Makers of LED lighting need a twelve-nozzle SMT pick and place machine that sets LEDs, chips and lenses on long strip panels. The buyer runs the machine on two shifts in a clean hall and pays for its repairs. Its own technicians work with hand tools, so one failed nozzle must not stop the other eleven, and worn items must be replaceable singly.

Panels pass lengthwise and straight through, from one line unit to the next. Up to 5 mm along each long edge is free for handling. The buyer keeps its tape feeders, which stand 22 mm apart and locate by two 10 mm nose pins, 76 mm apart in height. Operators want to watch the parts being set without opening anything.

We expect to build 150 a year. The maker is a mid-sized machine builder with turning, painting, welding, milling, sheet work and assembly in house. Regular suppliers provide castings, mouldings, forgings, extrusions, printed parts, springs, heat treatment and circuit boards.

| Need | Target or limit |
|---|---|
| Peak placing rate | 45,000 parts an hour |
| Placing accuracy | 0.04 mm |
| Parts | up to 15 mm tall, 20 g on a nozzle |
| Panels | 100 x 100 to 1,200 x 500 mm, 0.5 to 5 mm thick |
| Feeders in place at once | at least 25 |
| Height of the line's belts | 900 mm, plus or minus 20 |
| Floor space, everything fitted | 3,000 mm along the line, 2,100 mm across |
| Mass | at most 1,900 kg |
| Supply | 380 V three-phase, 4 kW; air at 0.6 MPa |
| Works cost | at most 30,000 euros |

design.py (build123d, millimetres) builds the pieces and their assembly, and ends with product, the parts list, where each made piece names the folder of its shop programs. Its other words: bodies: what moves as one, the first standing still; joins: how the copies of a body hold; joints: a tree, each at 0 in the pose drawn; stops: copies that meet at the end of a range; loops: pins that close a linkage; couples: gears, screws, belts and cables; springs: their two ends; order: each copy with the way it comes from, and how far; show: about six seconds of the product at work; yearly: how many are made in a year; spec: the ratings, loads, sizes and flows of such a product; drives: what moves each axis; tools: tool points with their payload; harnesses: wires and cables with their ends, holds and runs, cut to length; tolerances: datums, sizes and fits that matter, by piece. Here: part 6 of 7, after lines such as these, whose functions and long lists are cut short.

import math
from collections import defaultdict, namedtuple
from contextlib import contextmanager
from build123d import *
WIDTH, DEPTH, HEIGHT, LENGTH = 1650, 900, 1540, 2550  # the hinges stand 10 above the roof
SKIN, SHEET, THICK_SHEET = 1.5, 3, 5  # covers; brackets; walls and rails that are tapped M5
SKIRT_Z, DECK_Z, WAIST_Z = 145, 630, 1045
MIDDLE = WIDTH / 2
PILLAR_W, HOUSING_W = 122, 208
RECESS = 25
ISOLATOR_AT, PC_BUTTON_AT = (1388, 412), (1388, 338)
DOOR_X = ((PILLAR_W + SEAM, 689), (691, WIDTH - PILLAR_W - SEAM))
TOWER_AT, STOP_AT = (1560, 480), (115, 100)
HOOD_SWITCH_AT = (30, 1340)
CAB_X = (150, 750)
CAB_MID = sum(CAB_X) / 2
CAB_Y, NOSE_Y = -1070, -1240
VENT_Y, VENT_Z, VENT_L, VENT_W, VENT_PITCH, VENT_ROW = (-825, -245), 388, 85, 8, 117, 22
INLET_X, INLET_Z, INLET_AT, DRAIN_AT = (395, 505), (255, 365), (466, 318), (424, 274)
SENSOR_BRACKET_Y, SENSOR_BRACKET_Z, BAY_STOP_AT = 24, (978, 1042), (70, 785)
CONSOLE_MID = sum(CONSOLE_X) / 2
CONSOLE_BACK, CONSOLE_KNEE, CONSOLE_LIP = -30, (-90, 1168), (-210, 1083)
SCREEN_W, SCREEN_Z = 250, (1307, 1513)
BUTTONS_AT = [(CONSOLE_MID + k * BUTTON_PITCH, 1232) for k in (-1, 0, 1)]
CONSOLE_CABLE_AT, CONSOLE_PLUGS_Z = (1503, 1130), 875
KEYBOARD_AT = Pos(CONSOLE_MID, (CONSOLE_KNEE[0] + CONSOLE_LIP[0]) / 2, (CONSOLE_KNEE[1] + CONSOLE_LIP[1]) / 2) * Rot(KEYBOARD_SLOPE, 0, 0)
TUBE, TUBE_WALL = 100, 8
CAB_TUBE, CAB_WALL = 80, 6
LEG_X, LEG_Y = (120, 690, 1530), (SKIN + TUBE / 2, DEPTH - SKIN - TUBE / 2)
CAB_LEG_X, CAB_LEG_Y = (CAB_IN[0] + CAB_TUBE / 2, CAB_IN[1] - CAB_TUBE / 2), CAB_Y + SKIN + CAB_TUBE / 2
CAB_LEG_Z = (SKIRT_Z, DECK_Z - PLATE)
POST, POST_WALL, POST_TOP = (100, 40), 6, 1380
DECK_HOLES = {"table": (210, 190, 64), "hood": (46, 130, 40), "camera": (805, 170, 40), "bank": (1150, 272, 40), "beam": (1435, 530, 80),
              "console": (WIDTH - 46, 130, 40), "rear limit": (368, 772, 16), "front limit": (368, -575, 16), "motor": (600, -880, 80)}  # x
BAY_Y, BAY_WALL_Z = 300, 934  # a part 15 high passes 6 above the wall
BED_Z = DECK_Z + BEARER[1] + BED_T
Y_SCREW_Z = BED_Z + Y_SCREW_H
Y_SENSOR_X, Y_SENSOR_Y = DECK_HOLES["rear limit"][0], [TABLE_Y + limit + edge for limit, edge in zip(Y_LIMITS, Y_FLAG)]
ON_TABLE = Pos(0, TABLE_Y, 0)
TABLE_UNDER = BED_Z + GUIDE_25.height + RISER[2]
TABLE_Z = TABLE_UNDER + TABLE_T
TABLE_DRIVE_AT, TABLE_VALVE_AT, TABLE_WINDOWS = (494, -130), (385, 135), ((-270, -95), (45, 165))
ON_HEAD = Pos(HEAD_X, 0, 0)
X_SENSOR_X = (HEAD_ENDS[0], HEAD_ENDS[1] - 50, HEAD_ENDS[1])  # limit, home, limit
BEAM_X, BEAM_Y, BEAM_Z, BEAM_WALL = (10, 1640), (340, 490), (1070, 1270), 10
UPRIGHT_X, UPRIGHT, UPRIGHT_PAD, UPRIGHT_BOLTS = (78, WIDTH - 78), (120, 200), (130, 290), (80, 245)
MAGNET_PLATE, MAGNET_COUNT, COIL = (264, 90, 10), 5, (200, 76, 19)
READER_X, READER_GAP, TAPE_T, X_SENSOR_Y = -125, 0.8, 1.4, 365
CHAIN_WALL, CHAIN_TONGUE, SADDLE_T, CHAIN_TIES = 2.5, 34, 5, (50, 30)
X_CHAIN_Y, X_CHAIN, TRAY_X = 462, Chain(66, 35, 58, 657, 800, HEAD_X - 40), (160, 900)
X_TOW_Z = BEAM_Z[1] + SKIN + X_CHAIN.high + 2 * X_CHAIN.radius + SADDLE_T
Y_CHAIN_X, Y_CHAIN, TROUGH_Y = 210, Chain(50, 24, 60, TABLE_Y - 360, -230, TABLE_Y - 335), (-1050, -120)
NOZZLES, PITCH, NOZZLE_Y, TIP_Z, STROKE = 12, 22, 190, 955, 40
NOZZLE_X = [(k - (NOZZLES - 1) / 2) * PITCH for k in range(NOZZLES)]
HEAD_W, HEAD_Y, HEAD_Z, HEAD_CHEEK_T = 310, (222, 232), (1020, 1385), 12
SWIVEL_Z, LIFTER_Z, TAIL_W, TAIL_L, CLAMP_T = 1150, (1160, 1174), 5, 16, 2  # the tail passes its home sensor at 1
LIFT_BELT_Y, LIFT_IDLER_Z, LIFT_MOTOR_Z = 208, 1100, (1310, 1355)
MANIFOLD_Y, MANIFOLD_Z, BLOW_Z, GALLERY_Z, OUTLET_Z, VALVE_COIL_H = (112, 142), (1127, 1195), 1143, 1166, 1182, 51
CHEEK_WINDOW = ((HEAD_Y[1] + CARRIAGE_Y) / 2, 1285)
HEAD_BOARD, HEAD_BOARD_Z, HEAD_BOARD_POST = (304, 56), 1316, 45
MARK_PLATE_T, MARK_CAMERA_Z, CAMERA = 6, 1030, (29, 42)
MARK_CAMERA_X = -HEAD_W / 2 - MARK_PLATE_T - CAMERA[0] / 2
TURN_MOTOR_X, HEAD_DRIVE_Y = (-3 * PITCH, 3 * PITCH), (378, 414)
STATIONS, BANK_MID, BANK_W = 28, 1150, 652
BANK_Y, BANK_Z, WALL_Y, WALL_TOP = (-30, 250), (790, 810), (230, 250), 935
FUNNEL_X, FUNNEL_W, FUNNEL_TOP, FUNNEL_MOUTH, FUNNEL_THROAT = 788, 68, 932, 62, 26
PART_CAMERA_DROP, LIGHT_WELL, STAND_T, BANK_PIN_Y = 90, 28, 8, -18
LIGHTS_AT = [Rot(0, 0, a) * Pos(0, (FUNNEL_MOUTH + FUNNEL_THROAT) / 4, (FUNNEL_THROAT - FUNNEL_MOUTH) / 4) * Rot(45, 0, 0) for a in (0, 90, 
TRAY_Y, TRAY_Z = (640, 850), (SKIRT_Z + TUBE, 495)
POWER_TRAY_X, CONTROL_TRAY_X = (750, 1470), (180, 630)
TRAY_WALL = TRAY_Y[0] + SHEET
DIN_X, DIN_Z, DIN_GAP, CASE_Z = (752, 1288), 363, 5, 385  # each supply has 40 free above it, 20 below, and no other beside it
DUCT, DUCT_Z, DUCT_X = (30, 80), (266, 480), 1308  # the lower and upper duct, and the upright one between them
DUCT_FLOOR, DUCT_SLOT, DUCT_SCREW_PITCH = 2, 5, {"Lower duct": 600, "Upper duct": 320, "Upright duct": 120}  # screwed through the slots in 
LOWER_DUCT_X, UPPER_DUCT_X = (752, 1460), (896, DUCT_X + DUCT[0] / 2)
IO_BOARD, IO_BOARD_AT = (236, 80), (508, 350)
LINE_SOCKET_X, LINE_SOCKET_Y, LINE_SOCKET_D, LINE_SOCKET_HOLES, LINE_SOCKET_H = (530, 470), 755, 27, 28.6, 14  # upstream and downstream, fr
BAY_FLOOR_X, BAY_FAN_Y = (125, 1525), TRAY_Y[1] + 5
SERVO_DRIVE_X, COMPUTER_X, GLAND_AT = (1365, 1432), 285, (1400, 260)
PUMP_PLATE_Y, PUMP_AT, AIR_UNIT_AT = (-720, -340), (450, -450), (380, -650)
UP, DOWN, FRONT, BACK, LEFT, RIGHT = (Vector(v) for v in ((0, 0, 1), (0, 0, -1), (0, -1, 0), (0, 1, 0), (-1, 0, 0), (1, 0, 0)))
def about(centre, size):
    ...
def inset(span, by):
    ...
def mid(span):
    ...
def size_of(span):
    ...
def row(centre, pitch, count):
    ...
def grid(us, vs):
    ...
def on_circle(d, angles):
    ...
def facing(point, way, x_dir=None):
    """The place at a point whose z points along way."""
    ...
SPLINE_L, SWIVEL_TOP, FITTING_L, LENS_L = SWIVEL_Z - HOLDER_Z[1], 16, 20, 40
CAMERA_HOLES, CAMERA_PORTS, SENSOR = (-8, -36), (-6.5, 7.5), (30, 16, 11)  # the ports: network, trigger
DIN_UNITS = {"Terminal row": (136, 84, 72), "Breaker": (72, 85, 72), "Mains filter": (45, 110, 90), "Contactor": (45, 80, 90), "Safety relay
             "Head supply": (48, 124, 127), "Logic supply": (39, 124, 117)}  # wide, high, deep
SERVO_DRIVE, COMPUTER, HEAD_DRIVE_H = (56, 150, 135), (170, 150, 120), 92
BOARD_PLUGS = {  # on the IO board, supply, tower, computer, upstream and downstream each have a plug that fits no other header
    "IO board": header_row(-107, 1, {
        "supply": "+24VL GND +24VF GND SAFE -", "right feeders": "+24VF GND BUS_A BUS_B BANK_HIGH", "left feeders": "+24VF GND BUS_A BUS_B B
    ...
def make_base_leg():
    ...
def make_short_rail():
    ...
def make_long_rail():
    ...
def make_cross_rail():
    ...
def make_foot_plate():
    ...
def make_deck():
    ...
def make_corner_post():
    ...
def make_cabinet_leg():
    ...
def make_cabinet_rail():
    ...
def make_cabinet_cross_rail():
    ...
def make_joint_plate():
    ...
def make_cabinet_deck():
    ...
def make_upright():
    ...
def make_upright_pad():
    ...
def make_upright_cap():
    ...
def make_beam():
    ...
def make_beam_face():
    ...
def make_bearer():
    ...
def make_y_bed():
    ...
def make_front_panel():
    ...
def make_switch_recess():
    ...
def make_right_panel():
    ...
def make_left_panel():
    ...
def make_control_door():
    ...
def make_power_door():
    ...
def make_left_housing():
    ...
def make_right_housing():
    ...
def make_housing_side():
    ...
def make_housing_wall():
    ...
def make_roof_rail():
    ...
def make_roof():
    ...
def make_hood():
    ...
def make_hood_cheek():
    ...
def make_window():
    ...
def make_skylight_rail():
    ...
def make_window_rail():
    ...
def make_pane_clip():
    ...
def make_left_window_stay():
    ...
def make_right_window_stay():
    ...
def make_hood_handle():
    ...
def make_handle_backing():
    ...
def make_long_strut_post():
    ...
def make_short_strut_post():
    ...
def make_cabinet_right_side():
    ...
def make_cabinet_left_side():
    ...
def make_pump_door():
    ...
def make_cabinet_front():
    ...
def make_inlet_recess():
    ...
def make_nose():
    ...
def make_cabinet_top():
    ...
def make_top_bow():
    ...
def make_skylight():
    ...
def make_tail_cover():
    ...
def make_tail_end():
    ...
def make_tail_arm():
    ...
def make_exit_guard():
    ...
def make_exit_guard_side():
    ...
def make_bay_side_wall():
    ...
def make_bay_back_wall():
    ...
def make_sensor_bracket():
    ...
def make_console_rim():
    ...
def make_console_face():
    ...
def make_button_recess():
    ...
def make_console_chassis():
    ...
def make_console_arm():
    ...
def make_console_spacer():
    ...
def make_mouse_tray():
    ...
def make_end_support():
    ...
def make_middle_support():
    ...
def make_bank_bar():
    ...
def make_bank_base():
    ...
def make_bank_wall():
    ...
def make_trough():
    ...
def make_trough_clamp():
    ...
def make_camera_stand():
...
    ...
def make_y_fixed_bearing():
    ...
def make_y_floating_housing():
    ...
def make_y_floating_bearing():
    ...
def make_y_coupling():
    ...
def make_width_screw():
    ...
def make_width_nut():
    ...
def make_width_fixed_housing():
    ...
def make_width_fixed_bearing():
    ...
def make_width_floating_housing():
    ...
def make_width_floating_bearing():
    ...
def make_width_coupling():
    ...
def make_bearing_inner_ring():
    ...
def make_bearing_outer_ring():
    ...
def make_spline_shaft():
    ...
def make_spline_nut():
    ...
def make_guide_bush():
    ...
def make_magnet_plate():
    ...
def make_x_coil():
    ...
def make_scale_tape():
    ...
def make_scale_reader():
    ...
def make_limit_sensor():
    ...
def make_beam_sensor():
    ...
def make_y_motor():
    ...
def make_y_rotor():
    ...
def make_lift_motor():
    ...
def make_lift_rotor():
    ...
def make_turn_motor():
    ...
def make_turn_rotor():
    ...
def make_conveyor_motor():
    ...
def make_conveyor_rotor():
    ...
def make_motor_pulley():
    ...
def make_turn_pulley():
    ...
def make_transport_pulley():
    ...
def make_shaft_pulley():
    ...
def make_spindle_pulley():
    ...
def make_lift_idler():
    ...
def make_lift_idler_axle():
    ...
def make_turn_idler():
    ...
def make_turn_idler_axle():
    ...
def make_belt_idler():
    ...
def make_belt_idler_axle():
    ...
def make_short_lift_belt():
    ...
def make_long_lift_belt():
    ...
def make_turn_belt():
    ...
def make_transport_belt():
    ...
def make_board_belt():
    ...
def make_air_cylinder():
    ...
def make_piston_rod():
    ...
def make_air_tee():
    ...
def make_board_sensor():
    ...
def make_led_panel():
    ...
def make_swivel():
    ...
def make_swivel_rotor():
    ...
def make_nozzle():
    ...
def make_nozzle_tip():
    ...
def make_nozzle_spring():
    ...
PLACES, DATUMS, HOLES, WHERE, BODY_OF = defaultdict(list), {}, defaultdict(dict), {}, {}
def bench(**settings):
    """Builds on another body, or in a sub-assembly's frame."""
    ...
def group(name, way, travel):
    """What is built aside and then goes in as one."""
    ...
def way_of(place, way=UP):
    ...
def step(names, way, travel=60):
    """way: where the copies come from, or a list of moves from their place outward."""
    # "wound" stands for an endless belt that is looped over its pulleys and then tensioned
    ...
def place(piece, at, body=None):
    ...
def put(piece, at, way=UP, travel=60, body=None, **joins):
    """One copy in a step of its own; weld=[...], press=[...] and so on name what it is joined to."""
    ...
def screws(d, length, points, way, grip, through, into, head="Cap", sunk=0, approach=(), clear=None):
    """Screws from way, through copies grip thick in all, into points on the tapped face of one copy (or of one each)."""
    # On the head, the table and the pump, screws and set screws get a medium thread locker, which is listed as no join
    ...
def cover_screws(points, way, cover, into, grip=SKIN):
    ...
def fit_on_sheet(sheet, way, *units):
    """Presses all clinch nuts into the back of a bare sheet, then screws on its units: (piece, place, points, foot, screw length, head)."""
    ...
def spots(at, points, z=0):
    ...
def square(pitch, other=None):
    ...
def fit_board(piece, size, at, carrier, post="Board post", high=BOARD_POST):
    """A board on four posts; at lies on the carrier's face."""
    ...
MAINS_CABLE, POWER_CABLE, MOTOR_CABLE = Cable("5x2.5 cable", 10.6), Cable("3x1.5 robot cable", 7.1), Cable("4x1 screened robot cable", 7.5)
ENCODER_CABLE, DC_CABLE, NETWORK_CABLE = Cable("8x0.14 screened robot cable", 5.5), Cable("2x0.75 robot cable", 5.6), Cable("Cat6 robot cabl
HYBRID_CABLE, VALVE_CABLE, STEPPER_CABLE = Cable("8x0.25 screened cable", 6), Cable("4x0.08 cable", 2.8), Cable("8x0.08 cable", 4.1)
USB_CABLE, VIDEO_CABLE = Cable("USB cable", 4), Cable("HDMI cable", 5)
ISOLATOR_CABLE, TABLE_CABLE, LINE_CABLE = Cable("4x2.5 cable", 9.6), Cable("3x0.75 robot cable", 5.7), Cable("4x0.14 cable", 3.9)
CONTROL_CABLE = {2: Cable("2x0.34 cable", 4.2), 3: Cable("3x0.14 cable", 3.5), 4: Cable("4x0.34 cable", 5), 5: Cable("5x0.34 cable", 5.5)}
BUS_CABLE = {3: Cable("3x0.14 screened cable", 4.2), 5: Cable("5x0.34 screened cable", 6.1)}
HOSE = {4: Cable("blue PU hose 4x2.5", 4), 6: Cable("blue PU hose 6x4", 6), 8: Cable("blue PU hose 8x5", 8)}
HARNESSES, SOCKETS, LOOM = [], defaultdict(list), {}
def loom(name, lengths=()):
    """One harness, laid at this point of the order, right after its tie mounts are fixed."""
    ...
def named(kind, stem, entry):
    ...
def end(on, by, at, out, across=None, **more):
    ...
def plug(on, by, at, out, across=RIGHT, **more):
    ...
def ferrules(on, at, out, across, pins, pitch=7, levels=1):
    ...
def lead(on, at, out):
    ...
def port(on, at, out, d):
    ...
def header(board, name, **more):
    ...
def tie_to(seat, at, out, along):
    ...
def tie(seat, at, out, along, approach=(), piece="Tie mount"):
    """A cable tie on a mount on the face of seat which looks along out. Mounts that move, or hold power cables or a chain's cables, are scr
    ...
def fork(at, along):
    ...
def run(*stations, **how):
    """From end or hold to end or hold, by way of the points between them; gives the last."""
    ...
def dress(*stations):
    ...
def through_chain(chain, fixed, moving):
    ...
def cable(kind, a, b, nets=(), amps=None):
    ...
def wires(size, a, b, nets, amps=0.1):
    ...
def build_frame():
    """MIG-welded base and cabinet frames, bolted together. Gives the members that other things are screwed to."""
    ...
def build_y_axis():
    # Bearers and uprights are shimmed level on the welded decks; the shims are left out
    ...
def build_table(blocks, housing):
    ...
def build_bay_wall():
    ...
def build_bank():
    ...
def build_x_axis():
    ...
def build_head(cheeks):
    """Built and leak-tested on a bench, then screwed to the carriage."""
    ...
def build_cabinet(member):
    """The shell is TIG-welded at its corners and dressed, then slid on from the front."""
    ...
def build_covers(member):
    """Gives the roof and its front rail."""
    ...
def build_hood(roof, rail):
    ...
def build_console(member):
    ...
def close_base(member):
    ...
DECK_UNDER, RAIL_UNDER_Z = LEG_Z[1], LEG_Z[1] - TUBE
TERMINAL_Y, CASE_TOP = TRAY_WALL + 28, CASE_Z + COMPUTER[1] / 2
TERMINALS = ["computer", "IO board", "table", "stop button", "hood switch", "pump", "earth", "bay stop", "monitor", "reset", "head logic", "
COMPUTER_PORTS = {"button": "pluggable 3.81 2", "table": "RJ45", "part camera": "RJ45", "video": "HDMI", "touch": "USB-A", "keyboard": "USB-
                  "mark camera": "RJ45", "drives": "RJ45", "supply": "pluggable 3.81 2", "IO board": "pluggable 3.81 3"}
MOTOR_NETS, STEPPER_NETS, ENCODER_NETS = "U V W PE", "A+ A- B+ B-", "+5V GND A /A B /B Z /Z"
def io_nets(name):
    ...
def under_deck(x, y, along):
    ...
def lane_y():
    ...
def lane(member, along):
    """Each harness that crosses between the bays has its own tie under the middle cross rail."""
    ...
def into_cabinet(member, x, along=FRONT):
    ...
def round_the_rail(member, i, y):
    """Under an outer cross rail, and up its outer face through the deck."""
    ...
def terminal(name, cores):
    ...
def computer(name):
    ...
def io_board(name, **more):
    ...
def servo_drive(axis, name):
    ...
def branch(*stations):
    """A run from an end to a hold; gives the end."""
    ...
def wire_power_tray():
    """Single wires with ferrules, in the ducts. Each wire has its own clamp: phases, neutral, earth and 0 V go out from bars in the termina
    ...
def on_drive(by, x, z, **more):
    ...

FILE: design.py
def wire_head():
    """In the head's frame."""
    board_y = HEAD_Y[0] - HEAD_BOARD_POST - 4
    for n, x in enumerate(NOZZLE_X, 1):
        z = LIFT_MOTOR_Z[(n - 1) % 2]
        with loom(f"Lift motor {n}", [67]):
            motor = lead(f"Lift motor-{n}", (x, HEAD_Y[1] + 72, z), BACK)
            cable(HYBRID_CABLE, motor, run(motor, on_drive("Nano-Fit 2x4", x, z)), amps=1.2)  # sold with its lead and plug: U, V, W, PE, +5V, GND, DATA, /DATA
        with loom(f"Valve {n}", [160]):
            valve, beside = lead(f"Vacuum valve-{n}", (x, MANIFOLD_Y[0] - 19, mid(MANIFOLD_Z) + VALVE_COIL_H / 2), UP), x + PITCH / 2
            run(valve, (x, MANIFOLD_Y[0] - 19, 1208), (beside, MANIFOLD_Y[0], 1224), (beside, board_y, 1250), board := header("Valve board-1", f"valve {n}"))
            cable(VALVE_CABLE, valve, board, amps=0.1)  # sold with its lead and plug, pin for pin as the board's socket
        with loom(f"Nozzle hose {n}", [170]):
            fitting = port(f"Hose fitting-{n}", (x, mid(MANIFOLD_Y), MANIFOLD_Z[1] + FITTING_L), UP, 4)
            cable(HOSE[4], fitting, run(fitting, (x, 158, 1270), port(f"Swivel-{n}", (x, NOZZLE_Y, LIFTER_Z[1] + SWIVEL_TOP), UP, 4)))
    with loom("Valve board"):
        board, top = header("Valve board-1", "drive"), HEAD_Z[1] + SHEET
        drive_end = dress(board, (0, board_y, top + 8), tie("Chain bridge-1", (0, HEAD_Y[1] + 14, top), UP, BACK), (0, 315, top + 8), (0, 340, 1376), on_drive("JST PH 7", 0, 1376))
        wires("AWG26", board, drive_end, BOARD_PLUGS["Valve board"]["drive"].nets, 0.6)
    with loom("Ring light"):
        x, entry = MARK_CAMERA_X, BOARD_PLUGS["Valve board"]["ring light"]
        lamp, hold = lead("Ring light-1", (x, NOZZLE_Y - 22, 1000), FRONT), tie("Camera-2", (x, NOZZLE_Y - CAMERA[0] / 2, 1062), FRONT, UP)
        wires("AWG26", lamp, dress(lamp, (x, 150, 1000), (x, 150, 1020), (x, 167, 1040), hold, (x, 167, 1215), (entry.x, board_y, 1255), header("Valve board-1", "ring light")), entry.nets)


def up_the_upright(y, x):
    low = tie("Upright-2", (UPRIGHT_X[1] - UPRIGHT[0] / 2, y, 820), LEFT, UP)
    return low, run(low, (x + 5, BEAM_Y[1] + 18, 1030), tie("Beam-1", (x, BEAM_Y[1], 1140), BACK, UP))


def along_the_beam(side):
    """Up the right upright, along the beam and through one side of the X chain. Gives the first hold and the last."""
    y, x = X_CHAIN_Y + 13 * side, 1440 - 16 * side
    low, high = up_the_upright(470 + 16 * side, x)
    ties = [tie("Beam-1", (u, y - 10, BEAM_Z[1]), UP, LEFT) for u in (1270, 1060)]
    fixed = run(high, (x - 10, BEAM_Y[1] + 16, 1260 - 8 * side), (x - 70, y + 10, 1305 - 10 * side), *ties, tie("X chain tray-1", (X_CHAIN.fixed + CHAIN_TIES[0], y, BEAM_Z[1] + SKIN), UP, LEFT))
    moving = tie_to("X chain bracket-1", (X_CHAIN.moving + CHAIN_TIES[1], y, X_TOW_Z - SADDLE_T - 2), DOWN, LEFT)
    through_chain(X_CHAIN, fixed, moving)
    return low, moving


def wire_x_axis(member):
    (hole_x, hole_y, _), top, edge = DECK_HOLES["beam"], HEAD_Z[1] + SHEET, HEAD_W / 2

    def hole(u, v):
        return hole_x + u, hole_y + v, DECK_Z - 10

    with loom("X power"):
        low, towed = along_the_beam(1)
        with bench(frame=ON_HEAD):
            bridge = run(towed, (65, 450, top + 20), tie("Chain bridge-1", (90, 375, top), UP, FRONT))
            coil = run(bridge, (112, 312, 1425), (165, 283, 1410), (180, 283, 1350), tie("Carriage plate-1", (edge, 283, 1272), RIGHT, DOWN), (152, 297, 1207), lead("X coil-1", (COIL[0] / 2, 297, 1197), RIGHT))
            supply = run(bridge, (125, 318, 1405), (200, 320, 1385), (225, 375, 1345), plug("Head drive-1", "pluggable 5.08 3", (edge - 8, mid(HEAD_DRIVE_Y), 1335), RIGHT, UP))
            logic = run(bridge, (125, 318, 1405), (196, 322, 1380), (215, 375, 1320), plug("Head drive-1", "pluggable 3.81 2", (edge - 8, mid(HEAD_DRIVE_Y), 1308), RIGHT, UP))
            gallery = run(bridge, (120, 290, 1415), (172, 200, 1385), (174, 135, 1290), port("Gallery elbow-1", (edge + 16, mid(MANIFOLD_Y), GALLERY_Z + 20), UP, 8))
        feed = branch(under_deck(1000, 480, RIGHT), under_deck(1260, 500, RIGHT), (1370, 505, 560), hole(-12, -18), low)
        cable(MOTOR_CABLE, branch(*servo_drive("X", "motor")[:2], (hole_x - 12, 610, 545), hole(-20, 12), low), coil, MOTOR_NETS, 3)
        cable(POWER_CABLE, branch(*terminal("head", 3), (900, 510, 580), feed), supply, "+48V HEAD_GND PE", 8)
        cable(DC_CABLE, branch(*terminal("head logic", 2), (890, 510, 580), feed), logic, "+24VL GND", 1.2)
        pump = port("Vacuum pump-1", (PUMP_AT[0] + 85, PUMP_AT[1] + 45, 375), BACK, 8)
        cable(HOSE[8], branch(pump, into_cabinet(member, 545, BACK), (580, 210, 490), lane(member, RIGHT), (860, 370, 520), feed), gallery)
    with loom("X signals"):
        low, towed = along_the_beam(-1)
        with bench(frame=ON_HEAD):
            bridge = run(towed, (38, 412, top + 22), (-10, 375, top + 15), tie("Chain bridge-1", (-100, 375, top), UP, LEFT))
            bus = run(bridge, (-195, 380, 1395), (-225, 390, 1355), plug("Head drive-1", "RJ45", (8 - edge, mid(HEAD_DRIVE_Y), 1320), LEFT, UP))
            reader = run(bridge, (-180, 365, 1398), (-215, 335, 1335), lead("Scale reader-1", (READER_X - 20, 312, BEAM_Z[1] + 10), LEFT))
            camera = run(bridge, (-165, 345, 1408), (-170, 280, 1400), tie("Head cheek-1", (-edge, CHEEK_WINDOW[0], 1340), LEFT, DOWN),
                         plug("Camera-2", "RJ45", (MARK_CAMERA_X, NOZZLE_Y + CAMERA_PORTS[0], MARK_CAMERA_Z + 5 + CAMERA[1]), UP, BACK))
            gallery = run(bridge, (-160, 350, 1420), (-176, 280, 1425), (-176, 190, 1385), (-174, 135, 1290), port("Blow-off elbow-1", (-edge - 16, mid(MANIFOLD_Y), BLOW_Z + 20), UP, 6))
        cable(ENCODER_CABLE, branch(*servo_drive("X", "encoder"), (hole_x, 590, 555), hole(0, 20), low), reader, ENCODER_NETS)
        cable(NETWORK_CABLE, branch(*servo_drive("X", "bus out"), (hole_x + 16, 590, 555), hole(16, 16), low), bus)
        ties = [under_deck(430, lane_y(), RIGHT), lane(member, RIGHT), under_deck(1000, lane_y(), RIGHT), under_deck(1260, lane_y(), RIGHT)]
        cable(NETWORK_CABLE, branch(*computer("mark camera"), *ties, (1385, 540, 565), hole(0, 0), low), camera)
        regulator = port("Air unit-1", (AIR_UNIT_AT[0], AIR_UNIT_AT[1] + 41, SKIRT_Z + CAB_TUBE + SHEET + 150), UP, 6)
        cable(HOSE[6], branch(regulator, (395, -570, 520), under_deck(425, -380, BACK), into_cabinet(member, 425, BACK), under_deck(540, 330, BACK), (590, 530, 520), ties[1]), gallery)
    with loom("Drive bus"):
        ties = [under_deck(430, lane_y(), RIGHT), lane(member, RIGHT), under_deck(1000, lane_y(), RIGHT), under_deck(1260, lane_y(), RIGHT)]
        cable(NETWORK_CABLE, branch(*computer("drives"), *ties), branch(*servo_drive("Y", "bus in"), ties[-1]))
    with loom("Bus link"):
        source = servo_drive("Y", "bus out")[0]
        cable(NETWORK_CABLE, source, run(source, (mid(SERVO_DRIVE_X), TRAY_WALL + 112, 560), servo_drive("X", "bus in")[0]))
    with loom("Beam sensors"):
        low, high = up_the_upright(422, 1488)
        first = branch(lane(member, RIGHT), under_deck(1000, lane_y(), RIGHT), under_deck(1260, lane_y(), RIGHT), (1400, 520, 550), hole(16, -16), low)
        ties = [tie("Beam-1", (x, X_SENSOR_Y + 36, BEAM_Z[1]), UP, LEFT) for x in (1400, 1140, 880, 620, 360)]
        run(high, (1488, 498, 1265), (1465, 425, 1290), *ties)
        for n, (name, x) in enumerate(zip(("X_MIN", "X_HOME", "X_MAX"), X_SENSOR_X), 1):
            sensor = run(ties[-(n == 1)], lead(f"Beam sensor-{n}", (x, X_SENSOR_Y + 8, BEAM_Z[1] + 6), BACK))
            cable(CONTROL_CABLE[3], branch(*io_board(name), first), sensor, io_nets(name))
        cable(CONTROL_CABLE[4], branch(*io_board("tower"), first), run(high, (1500, 510, 1300), lead("Tower pole-1", (*TOWER_AT, HEIGHT), DOWN)), io_nets("tower"))

def wire_cabinet(member):
    air_z = SKIRT_Z + CAB_TUBE + SHEET + 132
    with loom("Table"):
        (x, y, _), z, plate = DECK_HOLES["table"], TABLE_Z + 14, "Table plate-1"
        first = under_deck(x, y + 150, FRONT)
        fixed = run(first, (x, y + 55, 572), (x, y, DECK_Z - 15), (x, y - 55, DECK_Z + 28), tie("Deck-1", (x, y - 150, DECK_Z), UP, FRONT),
                    tie("Y chain trough-1", (x, Y_CHAIN.fixed + CHAIN_TIES[0], DECK_Z + SKIN), UP, FRONT))
        towed = tie_to("Y chain bracket-1", (x, Y_CHAIN.moving + CHAIN_TIES[1], TABLE_UNDER - SADDLE_T - 2), DOWN, FRONT)
        through_chain(Y_CHAIN, fixed, towed)
        with bench(frame=ON_TABLE):
            (u, v), (valve_x, valve_y) = TABLE_DRIVE_AT, TABLE_VALVE_AT
            above = run(towed, (x + 3, v - 90, TABLE_UNDER), (x + 35, v - 25, z), tie(plate, (320, v, TABLE_Z), UP, RIGHT))
            bus, supply = (run(above, plug("Table drive-1", by, (u - 62, v + w, z + 1), LEFT, BACK)) for by, w in (("RJ45", -13), ("pluggable 3.81 3", 13)))
            valve = run(towed, tie(plate, (x, -30, TABLE_UNDER), DOWN, BACK), (x + 8, 75, TABLE_UNDER), (x + 50, valve_y - 8, z), tie(plate, (320, valve_y - 5, TABLE_Z), UP, RIGHT),
                        port("Table valve-1", (valve_x - 20, valve_y, z), LEFT, 6))
        cable(TABLE_CABLE, branch(*terminal("table", 3), (790, 530, 505), lane(member, LEFT), under_deck(400, lane_y(), LEFT), first), supply, "SAFE GND +24VL", 3)
        cable(NETWORK_CABLE, branch(*computer("table"), first), bus)
        regulator = port("Air unit-1", (AIR_UNIT_AT[0] - 25, AIR_UNIT_AT[1], air_z), LEFT, 6)
        cable(HOSE[6], branch(regulator, (295, -590, 400), under_deck(310, -300, BACK), into_cabinet(member, 320, BACK), under_deck(330, y + 150, BACK), (270, y + 220, 588), first), valve)
    with loom("Y motor"):
        (x, y, _), first = DECK_HOLES["motor"], under_deck(1330, 440, FRONT)
        last = run(first, (1280, 385, 580), under_deck(1000, lane_y(), LEFT), lane(member, LEFT), (605, 300, 487), into_cabinet(member, x), under_deck(x, -300, FRONT), under_deck(x, y + 170, FRONT))
        for name, kind, by, v, nets, amps in (("motor", MOTOR_CABLE, "M17 4", 18, MOTOR_NETS, 4.5), ("encoder", ENCODER_CABLE, "M12 8", -18, "+5V GND CLOCK /CLOCK DATA /DATA", 0.1)):
            motor = run(last, (x, y + 65, 570), (x, y + v, DECK_Z - 10), (x, y + v, 690), plug("Y motor-1", by, (CAB_MID + 40, y + v, Y_SCREW_Z), RIGHT, UP))
            cable(kind, branch(*servo_drive("Y", name), (1340, 540, 545), first), motor, nets, amps)
    for n, (name, hole, y, out) in enumerate(zip(("Y_MIN", "Y_MAX"), ("front limit", "rear limit"), Y_SENSOR_Y, (BACK, FRONT)), 1):
        with loom(hole.capitalize()):
            way = [under_deck(390, 590, LEFT), (350, 620, 580), (Y_SENSOR_X, 700, 575)] if n == 2 else [
                (420, 560, 560), under_deck(Y_SENSOR_X, 300, FRONT), into_cabinet(member, Y_SENSOR_X), *[under_deck(Y_SENSOR_X, v, FRONT) for v in (-220, -510)]]
            source, rise = io_board(name, fitted_in_place=True), [(*DECK_HOLES[hole][:2], z) for z in (DECK_UNDER + 5, BED_Z - 8)]
            cable(CONTROL_CABLE[3], source[0], run(*source[:2], *way, *rise, lead(f"Limit sensor-{n}", (Y_SENSOR_X, y + 15 * out.Y, BED_Z + 7), out)), io_nets(name))
    with loom("Pump"):
        source = terminal("pump", 3)
        pump = run(*source, (810, 460, 510), lane(member, LEFT), (540, 330, 400), tie(member["rail", 0, 0, 0], (490, LEG_Y[0], TRAY_Z[0]), UP, FRONT, [UP * 120, BACK * 150]),
                   lead("Vacuum pump-1", (PUMP_AT[0], PUMP_AT[1] + 58, air_z - 68), BACK))
        cable(POWER_CABLE, source[0], pump, "L3F NF PE", 2)
    with loom("Fans"):
        first, x = under_deck(480, 380, FRONT), CAB_LEG_X[1] - CAB_TUBE / 2
        last = run(first, into_cabinet(member, 480))
        for n, y in list(enumerate(VENT_Y, 1))[::-1]:
            if n == 1:
                last = run(last, (490, -50, 490), under_deck(540, -280, FRONT), under_deck(540, y + 220, FRONT))
            fan = run(last, (580, y + 135, 470), (x + 15, y + 115, 445), lead(f"Fan-{n + 1}", (x + 20, y + 60, VENT_Z + 40), BACK))
            cable(CONTROL_CABLE[2], branch(*io_board(f"fan {n}"), first), fan, io_nets(f"fan {n}"), 0.2)
        cable(CONTROL_CABLE[3], branch(*io_board("air"), first), run(last, (450, -690, 550), lead("Air unit-1", (*AIR_UNIT_AT, air_z + 68), UP)), io_nets("air"))
    with loom("Air inlet"):
        regulator = port("Air unit-1", (AIR_UNIT_AT[0] + 25, AIR_UNIT_AT[1], air_z), RIGHT, 8)
        cable(HOSE[8], regulator, run(regulator, (510, -720, 340), (490, -880, 310), end("Air inlet-1", "fitting", (INLET_AT[0], CAB_Y + RECESS + 24, INLET_AT[1]), BACK)))


def wire_bay(member):
    with loom("Control supply"):
        hold = tie(member["cross", 1, 1], (LEG_X[1], TERMINAL_Y, RAIL_UNDER_Z), DOWN, LEFT)
        cable(DC_CABLE, branch(terminal("computer", 2)[0], hold), run(hold, under_deck(480, 730, LEFT), computer("supply")[0]), "+24VL GND", 2)
        cable(CONTROL_CABLE[5], branch(terminal("IO board", 5)[0], hold), run(hold, io_board("supply")[0]), io_nets("supply"), 2.8)
    with loom("Bay fan"):
        board, floor, x = header("IO board-1", "fan 3"), TRAY_Z[0] + SHEET, mid(DOOR_X[1]) - 60
        ties = [tie("Control tray-1", (605, 715, floor), UP, RIGHT, [UP * 20, BACK * 200]), tie("Power tray-1", (860, 805, floor), UP, RIGHT, [UP * 20, BACK * 200])]
        cable(CONTROL_CABLE[2], board, run(board, ties[0], (730, 755, 262), ties[1], (975, 860, 300), lead("Fan-1", (x, BAY_FAN_Y + 20, VENT_Z - 40), LEFT)), io_nets("fan 3"), 0.2)
    with loom("IO bus"):
        board = io_board("computer")[0]
        cable(BUS_CABLE[3], board, run(board, (410, 660, 500), (385, 680, 545), computer("IO board")[0]), io_nets("computer"))
    with loom("Feeders"):
        (x, y, _), first = DECK_HOLES["bank"], lane(member, RIGHT)
        last = run(first, under_deck(x - 150, y + 20, RIGHT), (x - 45, y, 565), (x, y, DECK_Z - 15), tie("Bay back wall-1", (x, BAY_Y, 690), FRONT, UP))
        for n, (name, u) in enumerate(zip(("left feeders", "right feeders"), about(BANK_MID, STATIONS * PITCH / 2)), 1):
            backplane = run(last, (mid((x, u)), y, 745), (u, WALL_Y[1] + 6, 790), header(f"Backplane-{n}", "supply"))
            cable(BUS_CABLE[5], branch(*io_board(name), (590, 420, 510), first), backplane, " ".join(io_nets(name)) + ">BANK", 1.4)
    with loom("Bay"):
        (x, y, _), wall, funnel = DECK_HOLES["camera"], CAB_X[1] + SHEET, Pos(FUNNEL_X, NOZZLE_Y, FUNNEL_TOP)
        first = lane(member, RIGHT)
        below = run(first, (770, 365, 510), (x, 360, 570), under_deck(x, y + 130, FRONT))
        above = run(below, (x, y + 40, 570), fork((x, y, DECK_Z + 15), UP))
        side = run(above, tie("Bay side wall-1", (wall, 125, 790), RIGHT, UP))
        camera, trigger = (run(above, plug("Camera-1", by, (FUNNEL_X + u, NOZZLE_Y, FUNNEL_TOP - PART_CAMERA_DROP - CAMERA[1]), DOWN)) for by, u in zip(("RJ45", "M8 3"), CAMERA_PORTS))
        compare = branch(*servo_drive("X", "compare"), (1400, 560, 545), under_deck(1380, 420, FRONT), (1320, 345, 585), under_deck(1080, 345, LEFT), (860, 370, 585), below)
        cable(BUS_CABLE[3], compare, trigger, "TRIGGER /TRIGGER GND")
        cable(NETWORK_CABLE, branch(*computer("part camera"), (270, 440, 550), under_deck(430, lane_y(), RIGHT), first), camera)
        button = run(above, (wall + 24, 125, 750), lead("Bay stop button-1", (wall + 11, BAY_STOP_AT[0] + 16, BAY_STOP_AT[1]), BACK))
        cable(CONTROL_CABLE[4], branch(*terminal("bay stop", 4), below), button, "LOOP1B S12 LOOP2B S22")
        sensor = run(side, tie("Bay side wall-1", (wall, 50, 940), RIGHT, UP), (wall + 20, 36, 1005), lead("Feeder sensor-1", (CAB_X[1] + 64, 32, SENSOR_BRACKET_Z[1] - 25), LEFT))
        cable(CONTROL_CABLE[3], branch(*io_board("feeder sensor"), (560, 400, 510), first), sensor, io_nets("feeder sensor"))
        board, under = branch(*io_board("lights"), (570, 400, 510), first), run(side, fork(spots(funnel, [(0, -42)], -75)[0], UP))
        for n, (u, v) in enumerate(on_circle(2 * LIGHT_WELL, (90, 180, 270, 0)), 1):
            pads = named("ends", f"Light board-{n}", {"board": f"Light board-{n}", "ref": "J1", "out": way_of(LIGHTS_AT[n - 1], DOWN)})
            dress(pads, *spots(funnel, [(u, v)], -12), *spots(funnel, [(u, v), *[(-24, 18), (-24, -18)] * (n == 1), (0, -42)], -44), under)
            wires("AWG28", board, pads, io_nets("lights"))
            board = pads


def wire_console(member):
    """Two looms that meet at inline plugs in the right pillar, so that the console comes off for shipping."""
    (x, y, _), (u, z), inside = DECK_HOLES["console"], CONSOLE_CABLE_AT, CONSOLE_KNEE[0] + 26
    links = {"video": (VIDEO_CABLE, "HDMI", ()), "touch": (USB_CABLE, "USB-A", ()), "keyboard": (USB_CABLE, "USB-A", ()), "monitor": (DC_CABLE, "Mini-Fit 2x1", "+24VL GND", 0.7),
             "reset": (CONTROL_CABLE[2], "JST SM 2", "K2_OPEN S34"), **{name: (CONTROL_CABLE[2], "JST SM 2", io_nets(name)) for name in ("start", "halt")}}
    meets = dict(zip(links, [(w, v) for v, w in grid((52, 72), row(x - 8, 22, 4))]))

    def on_post(height):
        return tie(member["post", 1, 0], (x, SKIN + POST[1], height), BACK, UP, [BACK * 50, UP * (1010 - height), LEFT * 200])

    def inline(name, out, other):
        return named("ends", name, {"by": links[name][1], "at": Vector(*meets[name], CONSOLE_PLUGS_Z), "out": out, "row": RIGHT, "keyed": "printed sleeve",
                                    "mates": f"{other}.{name} 1"})

    def link(name, a, b):
        cable(links[name][0], a, b, *links[name][2:])

    with loom("Console"):
        first, second, third = under_deck(430, lane_y() - 20, RIGHT), lane(member, RIGHT), under_deck(1000, lane_y(), RIGHT)
        last = run(first, second, third, under_deck(1270, lane_y() + 20, RIGHT), *round_the_rail(member, 2, y), on_post(CONSOLE_PLUGS_Z - 125))
        for name in links:
            if name in COMPUTER_PORTS:
                source = branch(*computer(name), (320 + 10 * (name == "keyboard"), 480, 560), first)
            elif name in TERMINALS:
                source = branch(*terminal(name, 2), (890 + 10 * (name == "reset"), 480, 560), third)
            else:
                source = branch(*io_board(name), (530, 480, 520), second)
            link(name, source, run(last, inline(name, DOWN, "Console tail")))
    with loom("Console tail"):
        hold = on_post(CONSOLE_PLUGS_Z + 125)
        plugs = {name: branch(inline(name, UP, "Console"), hold) for name in links}
        last = run(hold, (u + 65, 68, z - 25), (u + 15, 45, z), fork((u, -15, z), FRONT))
        for name, at in (("video", u - 28), ("touch", u - 4), ("monitor", u + 16)):
            monitor = plug("Monitor-1", COMPUTER_PORTS.get(name, "pluggable 3.81 2"), (at, inside - 2, SCREEN_Z[0] - 8), DOWN)
            link(name, plugs[name], run(last, (at, inside + 4, z + 50), monitor))
        keyboard = lead("Keyboard-1", spots(KEYBOARD_AT, [(0, 35)])[0], way_of(KEYBOARD_AT, DOWN))
        link("keyboard", plugs["keyboard"], run(last, (u + 25, -70, z - 25), (CONSOLE_MID - 15, -90, z - 30), keyboard))
        for name, switch, (at, w) in zip(("start", "halt", "reset"), ("Start button-1", "Halt button-1", "Steel button-1"), BUTTONS_AT):
            link(name, plugs[name], run(last, (mid((u, at)), -60, z + 20), ferrules(switch, (at, -52, w - 10.5), DOWN, BACK, 2, 4.5)))


def wire_covers(member):
    """Laid while the base is still open at the front and the rear."""
    back = SKIN + POST[1]
    with loom("Stop circuit"):
        (x, y, _), first = DECK_HOLES["hood"], lane(member, LEFT)
        last = run(first, under_deck(400, lane_y() - 20, LEFT), *round_the_rail(member, 0, y),
                   *[tie(member["post", 0, 0], (x, back, z), BACK, UP, [BACK * 40, UP * (1100 - z), RIGHT * 860, DOWN * 100]) for z in (800, 1030, 1260)])
        button = run(last, ferrules("Stop button-1", (*STOP_AT, HEIGHT - 40), DOWN, RIGHT, 4, 4.5))
        switch = run(last, (110, 60, 1335), lead("Hood switch-1", (HOUSING_W, *HOOD_SWITCH_AT), LEFT))
        cable(CONTROL_CABLE[4], branch(*terminal("stop button", 4), (795, 510, 510), first), button, "S11 LOOP1A S21 LOOP2A")
        cable(CONTROL_CABLE[4], branch(*terminal("hood switch", 4), (805, 510, 510), first), switch, "LOOP1A LOOP1B LOOP2A LOOP2B")
    wire_console(member)
    x, y, z = ISOLATOR_AT[0], RECESS + 70, ISOLATOR_AT[1]
    main_earth = (LEG_X[2] + 15, GLAND_AT[1] - 70, TRAY_Z[0])
    earth_screw = screws(6, 10, [main_earth], UP, 1, [], member["cross", 2, 0], "Button", approach=[UP * 30, LEFT * 250])[0]
    with loom("Mains"):
        outside = named("ends", "supply", {"by": "open", "at": Vector(*GLAND_AT, SKIRT_Z), "out": UP})
        gland = named("holds", "gland", {"by": "Mains gland-1", "at": Vector(*GLAND_AT, TRAY_Z[0] - 9), "along": UP})
        bare = run(outside, gland, named("ends", "jacket", {"by": "strip", "at": Vector(*GLAND_AT, TRAY_Z[0] + 45), "along": UP}))
        cable(MAINS_CABLE, outside, bare, "L1_IN L2_IN L3_IN N_IN PE", 7)
        wires("2.5 mm2", bare, run(bare, (x + 8, y + 130, z - 30), ferrules("Isolator block-1", (x, y, z - 18), BACK, RIGHT, 4, 12)), "L1_IN L2_IN L3_IN N_IN", 7)
        ring = run(bare, (GLAND_AT[0] + 50, GLAND_AT[1] + 40, 350), (main_earth[0] - 15, GLAND_AT[1] + 20, 285), end(earth_screw, "ring M6", main_earth, BACK, UP))
        LOOM["wires"].append(["PE", f"{bare}.5", f"{ring}.1", "2.5 mm2 green-yellow", 0])
    with loom("Isolator"):
        holds = [under_deck(1350, 290, BACK), under_deck(1170, 410, LEFT), under_deck(930, 530, BACK)]
        switch = branch(ferrules("Isolator block-1", (x, y, z + 18), BACK, RIGHT, 4, 12), (x - 15, 185, 505), holds[0], (1310, 390, 582), holds[1], (980, 425, 582), holds[2])
        cable(ISOLATOR_CABLE, switch, branch(*terminal("isolator", 4), holds[2]), "L1 L2 L3 N", 7)
    stud_at = (LEG_X[1] + TUBE / 2, TRAY_Y[0] - 30, RAIL_UNDER_Z + 70)
    earth_screw = screws(6, 10, [stud_at], RIGHT, 1, [], member["cross", 1, 1], "Button", approach=[RIGHT * 60, DOWN * 120])[0]
    with loom("Earth"):
        source = terminal("earth", 1)
        wires("4 mm2", source[0], dress(source[0], (source[1][0], TERMINAL_Y, stud_at[2]), (stud_at[0] + 4, TERMINAL_Y, stud_at[2]), end(earth_screw, "ring M6", stud_at, BACK, RIGHT)), "PE", 0)
    with loom("Computer button"):
        button = ferrules("Steel button-2", (PC_BUTTON_AT[0], RECESS + 28, PC_BUTTON_AT[1]), BACK, RIGHT, 2)
        last = run(button, (x - 40, 170, 400), under_deck(1200, 200, LEFT), under_deck(930, 230, LEFT), lane(member, LEFT), under_deck(430, lane_y() - 20, LEFT))
        cable(CONTROL_CABLE[2], button, branch(*computer("button"), (260, 400, 530), last), "POWER GND")


def fit_table_units(plate):
    for piece, centre, holes in (("Table drive", TABLE_DRIVE_AT, [(-40, -46), (-40, 46)]), ("Table valve", TABLE_VALVE_AT, [(0, -35), (0, 35)])):
        at = Pos(*centre, TABLE_Z)
        screws(4, 10, spots(at, holes), UP, 3, [put(piece, at)], plate)


def fit_chain(piece, chain, at, guide, seat, moves):
    """Laid in its guide and screwed down at the fixed end; the carrier is screwed to the bracket later."""
    towed = at * Pos(chain.moving - chain.fixed, 0, chain.high + 2 * chain.radius + SADDLE_T)
    links = step([place(piece, at), place(piece + " bracket", towed, moves)], UP, 150)[0]
    screws(4, 10, spots(at, [(CHAIN_TONGUE - 10, v) for v in about(0, 18)], -SKIN), UP, CHAIN_WALL + SKIN, [links, guide], seat, "Button")


def build_electrics(member):
    """Each tray is fitted out on a bench and slid into its bay from the rear."""
    wall = TRAY_WALL
    sheet = put("Bay floor", (MIDDLE, DEPTH / 2, TRAY_Z[0]), [UP * 10, LEFT * WIDTH])
    for i, x in enumerate((BAY_FLOOR_X[0] + 15, LEG_X[1], BAY_FLOOR_X[1] - 15)):
        cover_screws([(x, y, TRAY_Z[0]) for y in (135, 370, 605)], UP, sheet, member["cross", i, 0], SHEET)
    with group("power tray", BACK, 300):
        power = put("Power tray", (mid(POWER_TRAY_X), TRAY_Y[0], TRAY_Z[0]))
        fit_on_sheet(power, BACK, ("DIN rail", (mid(DIN_X), wall, DIN_Z), [(u, wall, DIN_Z) for u in row(mid(DIN_X), 240, 3)], 1, 8, "Button"),
                     *[("Servo drive", (u, wall, CASE_Z), [(u, wall, z) for z in about(CASE_Z, SERVO_DRIVE[1] + 16)], 3, 10, "Cap") for u in SERVO_DRIVE_X])
        x = DIN_X[0] + 3
        for piece in ("Terminal row", "Breaker", "Mains filter", "Logic supply", "Safety relay", "Logic supply", "Contactor", "Contactor", "Head supply"):
            put(piece, (x + DIN_UNITS[piece][0] / 2, wall, DIN_Z), BACK, snap=["DIN rail-1"])
            x += DIN_UNITS[piece][0] + DIN_GAP
        for piece, at in (("Lower duct", Pos(mid(LOWER_DUCT_X), wall, DUCT_Z[0])), ("Upper duct", Pos(mid(UPPER_DUCT_X), wall, DUCT_Z[1])),
                          ("Upright duct", Pos(DUCT_X, wall, mid(DUCT_Z)) * Rot(0, 90, 0))):
            # The lid is off while screws and wires go in; it is drawn as one with its duct, with a hole over each screw
            screws(3, 6, spots(at, [(u, 0) for u in about(0, DUCT_SCREW_PITCH[piece])]), BACK, DUCT_FLOOR, [put(piece, at, BACK)], power, "Button", DUCT[1] - DUCT_FLOOR)
        with loom("Power tray"):
            wire_power_tray()
    with group("control tray", BACK, 300):
        control = put("Control tray", (mid(CONTROL_TRAY_X), TRAY_Y[0], TRAY_Z[0]))
        at = facing((COMPUTER_X, wall, CASE_Z), BACK)
        fit_on_sheet(control, BACK, ("Computer", at.position, spots(at, square(COMPUTER[0] - 30, COMPUTER[1] + 16)), 3, 10, "Cap"))
        fit_board("IO board", IO_BOARD, facing((IO_BOARD_AT[0], wall, IO_BOARD_AT[1]), BACK, LEFT), control)
    for i, (name, x) in enumerate(((control, CONTROL_TRAY_X), (power, POWER_TRAY_X))):
        screws(6, 12, [(u, TRAY_Y[1] - 14, TRAY_Z[0]) for u in row(mid(x), size_of(x) / 2 - 20, 3)], UP, SHEET, [name], member["rail", i, 1, 0])
    for n, (name, u) in enumerate(zip(("upstream", "downstream"), LINE_SOCKET_X), 1):
        at = Pos(u, LINE_SOCKET_Y, TRAY_Z[0] + SHEET)
        screws(3, 6, spots(at, square(LINE_SOCKET_HOLES)), UP, 2.5, [put("Line socket", at)], control, "Button", approach=[UP * 30, BACK * 200])
        with loom(name.capitalize()):
            board = header("IO board-1", name)
            cable(LINE_CABLE, board, run(board, (u, wall + 40, 275), (u, LINE_SOCKET_Y - 25, 310), lead(f"Line socket-{n}", at.position + UP * LINE_SOCKET_H, UP)), io_nets(name))
    at = facing((mid(DOOR_X[1]), BAY_FAN_Y, VENT_Z), FRONT)
    with group("bay fan", BACK, 60):
        bracket = put("Fan bracket", at.position)
        screws(4, 10, spots(at, square(105)), FRONT, SHEET, [bracket], put("Fan", Pos(at.position) * Rot(0, 0, 90), BACK))
    cover_screws([(x, BAY_FAN_Y + 22, TRAY_Z[0]) for x in about(at.position.X, 148)], UP, bracket, member["rail", 1, 1, 0], SHEET)
    with group("mains gland", [UP * 40, RIGHT * 320], 0):
        plate = put("Gland plate", (*GLAND_AT, TRAY_Z[0]))
        put("Mains gland", facing((*GLAND_AT, TRAY_Z[0]), DOWN), DOWN, 20)
        put("Gland nut", (*GLAND_AT, TRAY_Z[0] + SHEET), UP, 10)
    screws(6, 12, [(LEG_X[2], y, TRAY_Z[0]) for y in about(GLAND_AT[1], 40)], UP, SHEET, [plate], member["cross", 2, 0])
    floor, y = SKIRT_Z + CAB_TUBE, mid(PUMP_PLATE_Y)
    with group("pump plate", [UP * 15, LEFT * 620], 0):
        plate = put("Pump plate", (CAB_MID, y, floor))
        pump, air = Pos(*PUMP_AT, floor + SHEET), Pos(*AIR_UNIT_AT, floor + SHEET)
        fit_on_sheet(plate, UP, ("Vacuum pump", pump, spots(pump, square(80, 134)), 8, 14, "Cap"), ("Air unit", air, spots(air, [(-36, 0), (36, 0)]), 3, 10, "Cap"))
    for i, x in enumerate(CAB_LEG_X):
        screws(6, 10, [(x, v, floor) for v in inset(PUMP_PLATE_Y, 30)], UP, SHEET, [plate], member["cabinet rail", i, 0])
    x = CAB_LEG_X[1] - CAB_TUBE / 2
    for k, y in enumerate(VENT_Y):
        with group(f"fan {k + 1}", LEFT, 60):
            plate = put("Fan plate", (x, y, VENT_Z))
            screws(4, 10, spots(facing((x, y, VENT_Z), LEFT), square(105)), LEFT, SHEET, [plate], put("Fan", (x, y, VENT_Z), RIGHT))
        for level, z in enumerate(inset(CAB_LEG_Z, CAB_TUBE / 2)):
            screws(5, 10, [(x, v, z) for v in about(y, 120)], LEFT, SHEET, [plate], member["cabinet rail", 1, level], "Button", approach=[UP * (480 - z), LEFT * 700])
    trough = put("Y chain trough", (Y_CHAIN_X, mid(TROUGH_Y), DECK_Z))
    cover_screws([(u, y, DECK_Z) for u, y in grid(about(Y_CHAIN_X, 30), inset(TROUGH_Y, 12))], UP, trough, "Cabinet deck-1")
    fit_chain("Y chain", Y_CHAIN, Pos(Y_CHAIN_X, Y_CHAIN.fixed, DECK_Z + SKIN) * Rot(0, 0, 90), trough, "Cabinet deck-1", "table")


def build_machine():
    member = build_frame()
    build_electrics(member)
    build_table(*build_y_axis())
    build_bay_wall()
    build_bank()
    wall = put("Bay back wall", (BANK_MID, BAY_Y, DECK_Z), BACK)
    cover_screws([(x, BAY_Y + 20, DECK_Z) for x in row(BANK_MID - 30, 320, 3)], UP, wall, "Deck-1")
    cheeks = build_x_axis()
    guide = put("X chain tray", (mid(TRAY_X), X_CHAIN_Y, BEAM_Z[1]))
    cover_screws([(x, X_CHAIN_Y, BEAM_Z[1]) for x in inset(TRAY_X, 12)], UP, guide, "Beam-1")
    fit_chain("X chain", X_CHAIN, Pos(X_CHAIN.fixed, X_CHAIN_Y, BEAM_Z[1] + SKIN), guide, "Beam-1", "head")
    build_head(cheeks)
    wire_x_axis(member)
    wire_cabinet(member)
    wire_bay(member)
    build_cabinet(member)
    build_hood(*build_covers(member))
    build_console(member)
    close_base(member)


build_machine()


def copies(piece, shape):
    return [at * shape for at in PLACES[piece]]


if __name__ == "__main__":
    assembly = Compound(children=[
        *copies("Base leg", make_base_leg()),  # Base leg
        *copies("Short rail", make_short_rail()),  # Short rail
        *copies("Long rail", make_long_rail()),  # Long rail
        *copies("Cross rail", make_cross_rail()),  # Cross rail
        *copies("Foot plate", make_foot_plate()),  # Foot plate
        *copies("Deck", make_deck()),  # Deck
        *copies("Corner post", make_corner_post()),  # Corner post
        *copies("Cabinet leg", make_cabinet_leg()),  # Cabinet leg
        *copies("Cabinet rail", make_cabinet_rail()),  # Cabinet rail
        *copies("Cabinet cross rail", make_cabinet_cross_rail()),  # Cabinet cross rail
        *copies("Joint plate", make_joint_plate()),  # Joint plate
        *copies("Cabinet deck", make_cabinet_deck()),  # Cabinet deck
        *copies("Upright", make_upright()),  # Upright
        *copies("Upright pad", make_upright_pad()),  # Upright pad
        *copies("Upright cap", make_upright_cap()),  # Upright cap
        *copies("Beam", make_beam()),  # Beam
        *copies("Beam face", make_beam_face()),  # Beam face
        *copies("Bearer", make_bearer()),  # Bearer
        *copies("Y bed", make_y_bed()),  # Y bed
        *copies("Front panel", make_front_panel()),  # Front panel
        *copies("Switch recess", make_switch_recess()),  # Switch recess
        *copies("Right panel", make_right_panel()),  # Right panel
        *copies("Left panel", make_left_panel()),  # Left panel
        *copies("Control door", make_control_door()),  # Control door
        *copies("Power door", make_power_door()),  # Power door
        *copies("Left housing", make_left_housing()),  # Left housing
        *copies("Right housing", make_right_housing()),  # Right housing
        *copies("Housing side", make_housing_side()),  # Housing side
        *copies("Housing wall", make_housing_wall()),  # Housing wall
        *copies("Roof rail", make_roof_rail()),  # Roof rail
        *copies("Roof", make_roof()),  # Roof
        *copies("Hood", make_hood()),  # Hood
        *copies("Hood cheek", make_hood_cheek()),  # Hood cheek
        *copies("Window", make_window()),  # Window
        *copies("Pane clip", make_pane_clip()),  # Pane clip
        *copies("Window rail", make_window_rail()),  # Window rail
        *copies("Skylight rail", make_skylight_rail()),  # Skylight rail
        *copies("Left window stay", make_left_window_stay()),  # Left window stay
        *copies("Right window stay", make_right_window_stay()),  # Right window stay
        *copies("Hood handle", make_hood_handle()),  # Hood handle
        *copies("Handle backing", make_handle_backing()),  # Handle backing
        *copies("Long strut post", make_long_strut_post()),  # Long strut post
        *copies("Short strut post", make_short_strut_post()),  # Short strut post
        *copies("Cabinet right side", make_cabinet_right_side()),  # Cabinet right side
        *copies("Cabinet left side", make_cabinet_left_side()),  # Cabinet left side
        *copies("Pump door", make_pump_door()),  # Pump door
        *copies("Cabinet front", make_cabinet_front()),  # Cabinet front
        *copies("Inlet recess", make_inlet_recess()),  # Inlet recess
        *copies("Nose", make_nose()),  # Nose
        *copies("Cabinet top", make_cabinet_top()),  # Cabinet top
        *copies("Top bow", make_top_bow()),  # Top bow
        *copies("Skylight", make_skylight()),  # Skylight
        *copies("Tail cover", make_tail_cover()),  # Tail cover
        *copies("Tail end", make_tail_end()),  # Tail end
        *copies("Tail arm", make_tail_arm()),  # Tail arm
        *copies("Exit guard", make_exit_guard()),  # Exit guard
        *copies("Exit guard side", make_exit_guard_side()),  # Exit guard side
        *copies("Bay side wall", make_bay_side_wall()),  # Bay side wall
        *copies("Bay back wall", make_bay_back_wall()),  # Bay back wall
        *copies("Sensor bracket", make_sensor_bracket()),  # Sensor bracket
        *copies("Console rim", make_console_rim()),  # Console rim
        *copies("Console face", make_console_face()),  # Console face
        *copies("Button recess", make_button_recess()),  # Button recess
        *copies("Console chassis", make_console_chassis()),  # Console chassis
        *copies("Console arm", make_console_arm()),  # Console arm
        *copies("Console spacer", make_console_spacer()),  # Console spacer
        *copies("Mouse tray", make_mouse_tray()),  # Mouse tray
        *copies("End support", make_end_support()),  # End support
        *copies("Middle support", make_middle_support()),  # Middle support
        *copies("Bank bar", make_bank_bar()),  # Bank bar
        *copies("Bank base", make_bank_base()),  # Bank base
        *copies("Bank wall", make_bank_wall()),  # Bank wall
        *copies("Trough", make_trough()),  # Trough
        *copies("Trough clamp", make_trough_clamp()),  # Trough clamp
        *copies("Camera stand", make_camera_stand()),  # Camera stand
        *copies("Reject tray", make_reject_tray()),  # Reject tray
        *copies("Camera funnel", make_camera_funnel()),  # Camera funnel
        *copies("Y motor plate", make_y_motor_plate()),  # Y motor plate
        *copies("Stop block", make_stop_block()),  # Stop block
        *copies("Nut housing", make_nut_housing()),  # Nut housing
        *copies("Y flag", make_y_flag()),  # Y flag
        *copies("Riser", make_riser()),  # Riser
        *copies("Table plate", make_table_plate()),  # Table plate
        *copies("Fixed rail", make_fixed_rail()),  # Fixed rail
        *copies("Moving rail", make_moving_rail()),  # Moving rail
        *copies("Rail foot", make_rail_foot()),  # Rail foot
        *copies("Width motor plate", make_width_motor_plate()),  # Width motor plate
        *copies("Belt ledge", make_belt_ledge()),  # Belt ledge
        *copies("Rail lip", make_rail_lip()),  # Rail lip
        *copies("Clamp strip", make_clamp_strip()),  # Clamp strip
        *copies("Bar holder", make_bar_holder()),  # Bar holder
        *copies("Cross bar", make_cross_bar()),  # Cross bar
        *copies("Support slat", make_support_slat()),  # Support slat
        *copies("Stop finger", make_stop_finger()),  # Stop finger
        *copies("Belt pulley", make_belt_pulley()),  # Belt pulley
        *copies("Hexagon shaft", make_hexagon_shaft()),  # Hexagon shaft
        *copies("Belt guard", make_belt_guard()),  # Belt guard
        *copies("Y chain trough", make_y_chain_trough()),  # Y chain trough
        *copies("X chain tray", make_x_chain_tray()),  # X chain tray
        *copies("Carriage plate", make_carriage_plate()),  # Carriage plate
        *copies("Sensor flag", make_sensor_flag()),  # Sensor flag
        *copies("Head cheek", make_head_cheek()),  # Head cheek
        *copies("Head plate", make_head_plate()),  # Head plate
        *copies("Lifter comb", make_lifter_comb()),  # Lifter comb
        *copies("Spindle block", make_spindle_block()),  # Spindle block
        *copies("Guide bar", make_guide_bar()),  # Guide bar
        *copies("Lifter", make_lifter()),  # Lifter
        *copies("Belt clamp", make_belt_clamp()),  # Belt clamp
        *copies("Nozzle holder", make_nozzle_holder()),  # Nozzle holder
        *copies("Return spring", make_return_spring()),  # Return spring
        *copies("Manifold", make_manifold()),  # Manifold
        *copies("Head cover", make_head_cover()),  # Head cover
        *copies("Chain bridge", make_chain_bridge()),  # Chain bridge
        *copies("Mark camera plate", make_mark_camera_plate()),  # Mark camera plate
        *copies("Power tray", make_power_tray()),  # Power tray

        *copies("Gland plate", make_gland_plate()),  # Gland plate
        *copies("Control tray", make_control_tray()),  # Control tray
        *copies("Bay floor", make_bay_floor()),  # Bay floor
        *copies("Fan bracket", make_fan_bracket()),  # Fan bracket
        *copies("Pump plate", make_pump_plate()),  # Pump plate
        *copies("Fan plate", make_fan_plate()),  # Fan plate
        *copies("IO board", make_io_board()),  # IO board
        *copies("Valve board", make_valve_board()),  # Valve board
        *copies("Home board", make_home_board()),  # Home board
        *copies("Backplane", make_backplane()),  # Backplane
        *copies("Light board", make_light_board()),  # Light board
        *copies("Set screw", make_set_screw()),  # Set screw
        *copies("Clinch nut", make_clinch_nut()),  # Clinch nut
        *copies("Station pin", make_station_pin()),  # Station pin
        *copies("Dowel 4x20", make_dowel(4)),  # Dowel 4x20
        *copies("Dowel 10x40", make_dowel(10)),  # Dowel 10x40
        *copies("Shoulder screw", make_shoulder_screw()),  # Shoulder screw
        *copies("Pane stud", make_pane_stud()),  # Pane stud
        *copies("Pane nut", make_pane_nut()),  # Pane nut
        *copies("Earth stud", make_earth_stud()),  # Earth stud
        *copies("Earth nut", make_earth_nut()),  # Earth nut
        *copies("Heat-set insert", make_heat_set_insert()),  # Heat-set insert
        *copies("Circlip", make_circlip()),  # Circlip
        *copies("Board post", make_board_post()),  # Board post
        *copies("Long board post", make_long_board_post()),  # Long board post
        *copies("Manifold post", make_manifold_post()),  # Manifold post
        *copies("Buffer", make_buffer()),  # Buffer
        *copies("End damper", make_end_damper()),  # End damper
        *copies("Levelling foot", make_levelling_foot()),  # Levelling foot
        *copies("Foot nut", make_foot_nut()),  # Foot nut
        *copies("Jam nut", make_jam_nut()),  # Jam nut
        *copies("X rail", make_x_rail()),  # X rail
        *copies("X block", make_x_block()),  # X block
        *copies("Y rail", make_y_rail()),  # Y rail
        *copies("Y block", make_y_block()),  # Y block
        *copies("Width rail", make_width_rail()),  # Width rail
        *copies("Width block", make_width_block()),  # Width block
        *copies("Y screw", make_y_screw()),  # Y screw
        *copies("Y nut", make_y_nut()),  # Y nut
        *copies("Y fixed housing", make_y_fixed_housing()),  # Y fixed housing
        *copies("Y fixed bearing", make_y_fixed_bearing()),  # Y fixed bearing
        *copies("Y floating housing", make_y_floating_housing()),  # Y floating housing
        *copies("Y floating bearing", make_y_floating_bearing()),  # Y floating bearing
        *copies("Y coupling", make_y_coupling()),  # Y coupling
        *copies("Width screw", make_width_screw()),  # Width screw
        *copies("Width nut", make_width_nut()),  # Width nut
        *copies("Width fixed housing", make_width_fixed_housing()),  # Width fixed housing
        *copies("Width fixed bearing", make_width_fixed_bearing()),  # Width fixed bearing
        *copies("Width floating housing", make_width_floating_housing()),  # Width floating housing
        *copies("Width floating bearing", make_width_floating_bearing()),  # Width floating bearing
        *copies("Width coupling", make_width_coupling()),  # Width coupling
        *copies("Bearing inner ring", make_bearing_inner_ring()),  # Bearing inner ring
        *copies("Bearing outer ring", make_bearing_outer_ring()),  # Bearing outer ring
        *copies("Spline shaft", make_spline_shaft()),  # Spline shaft
        *copies("Spline nut", make_spline_nut()),  # Spline nut
        *copies("Guide bush", make_guide_bush()),  # Guide bush
        *copies("Magnet plate", make_magnet_plate()),  # Magnet plate
        *copies("X coil", make_x_coil()),  # X coil
        *copies("Scale tape", make_scale_tape()),  # Scale tape
        *copies("Scale reader", make_scale_reader()),  # Scale reader
        *copies("Limit sensor", make_limit_sensor()),  # Limit sensor
        *copies("Beam sensor", make_beam_sensor()),  # Beam sensor
        *copies("Y motor", make_y_motor()),  # Y motor
        *copies("Y rotor", make_y_rotor()),  # Y rotor
        *copies("Lift motor", make_lift_motor()),  # Lift motor
        *copies("Lift rotor", make_lift_rotor()),  # Lift rotor
        *copies("Turn motor", make_turn_motor()),  # Turn motor
        *copies("Turn rotor", make_turn_rotor()),  # Turn rotor
        *copies("Conveyor motor", make_conveyor_motor()),  # Conveyor motor
        *copies("Conveyor rotor", make_conveyor_rotor()),  # Conveyor rotor
        *copies("Motor pulley", make_motor_pulley()),  # Motor pulley
        *copies("Turn pulley", make_turn_pulley()),  # Turn pulley
        *copies("Transport pulley", make_transport_pulley()),  # Transport pulley
        *copies("Shaft pulley", make_shaft_pulley()),  # Shaft pulley
        *copies("Spindle pulley", make_spindle_pulley()),  # Spindle pulley
        *copies("Lift idler", make_lift_idler()),  # Lift idler
        *copies("Lift idler axle", make_lift_idler_axle()),  # Lift idler axle
        *copies("Turn idler", make_turn_idler()),  # Turn idler
        *copies("Turn idler axle", make_turn_idler_axle()),  # Turn idler axle
        *copies("Belt idler", make_belt_idler()),  # Belt idler
        *copies("Belt idler axle", make_belt_idler_axle()),  # Belt idler axle
        *copies("Short lift belt", make_short_lift_belt()),  # Short lift belt
        *copies("Long lift belt", make_long_lift_belt()),  # Long lift belt
        *copies("Turn belt", make_turn_belt()),  # Turn belt
        *copies("Transport belt", make_transport_belt()),  # Transport belt
        *copies("Board belt", make_board_belt()),  # Board belt
        *copies("Air cylinder", make_air_cylinder()),  # Air cylinder
        *copies("Piston rod", make_piston_rod()),  # Piston rod
        *copies("Air tee", make_air_tee()),  # Air tee
        *copies("Board sensor", make_board_sensor()),  # Board sensor
        *copies("LED panel", make_led_panel()),  # LED panel
        *copies("Swivel", make_swivel()),  # Swivel
        *copies("Swivel rotor", make_swivel_rotor()),  # Swivel rotor
        *copies("Nozzle", make_nozzle()),  # Nozzle
        *copies("Nozzle tip", make_nozzle_tip()),  # Nozzle tip
        *copies("Nozzle spring", make_nozzle_spring()),  # Nozzle spring
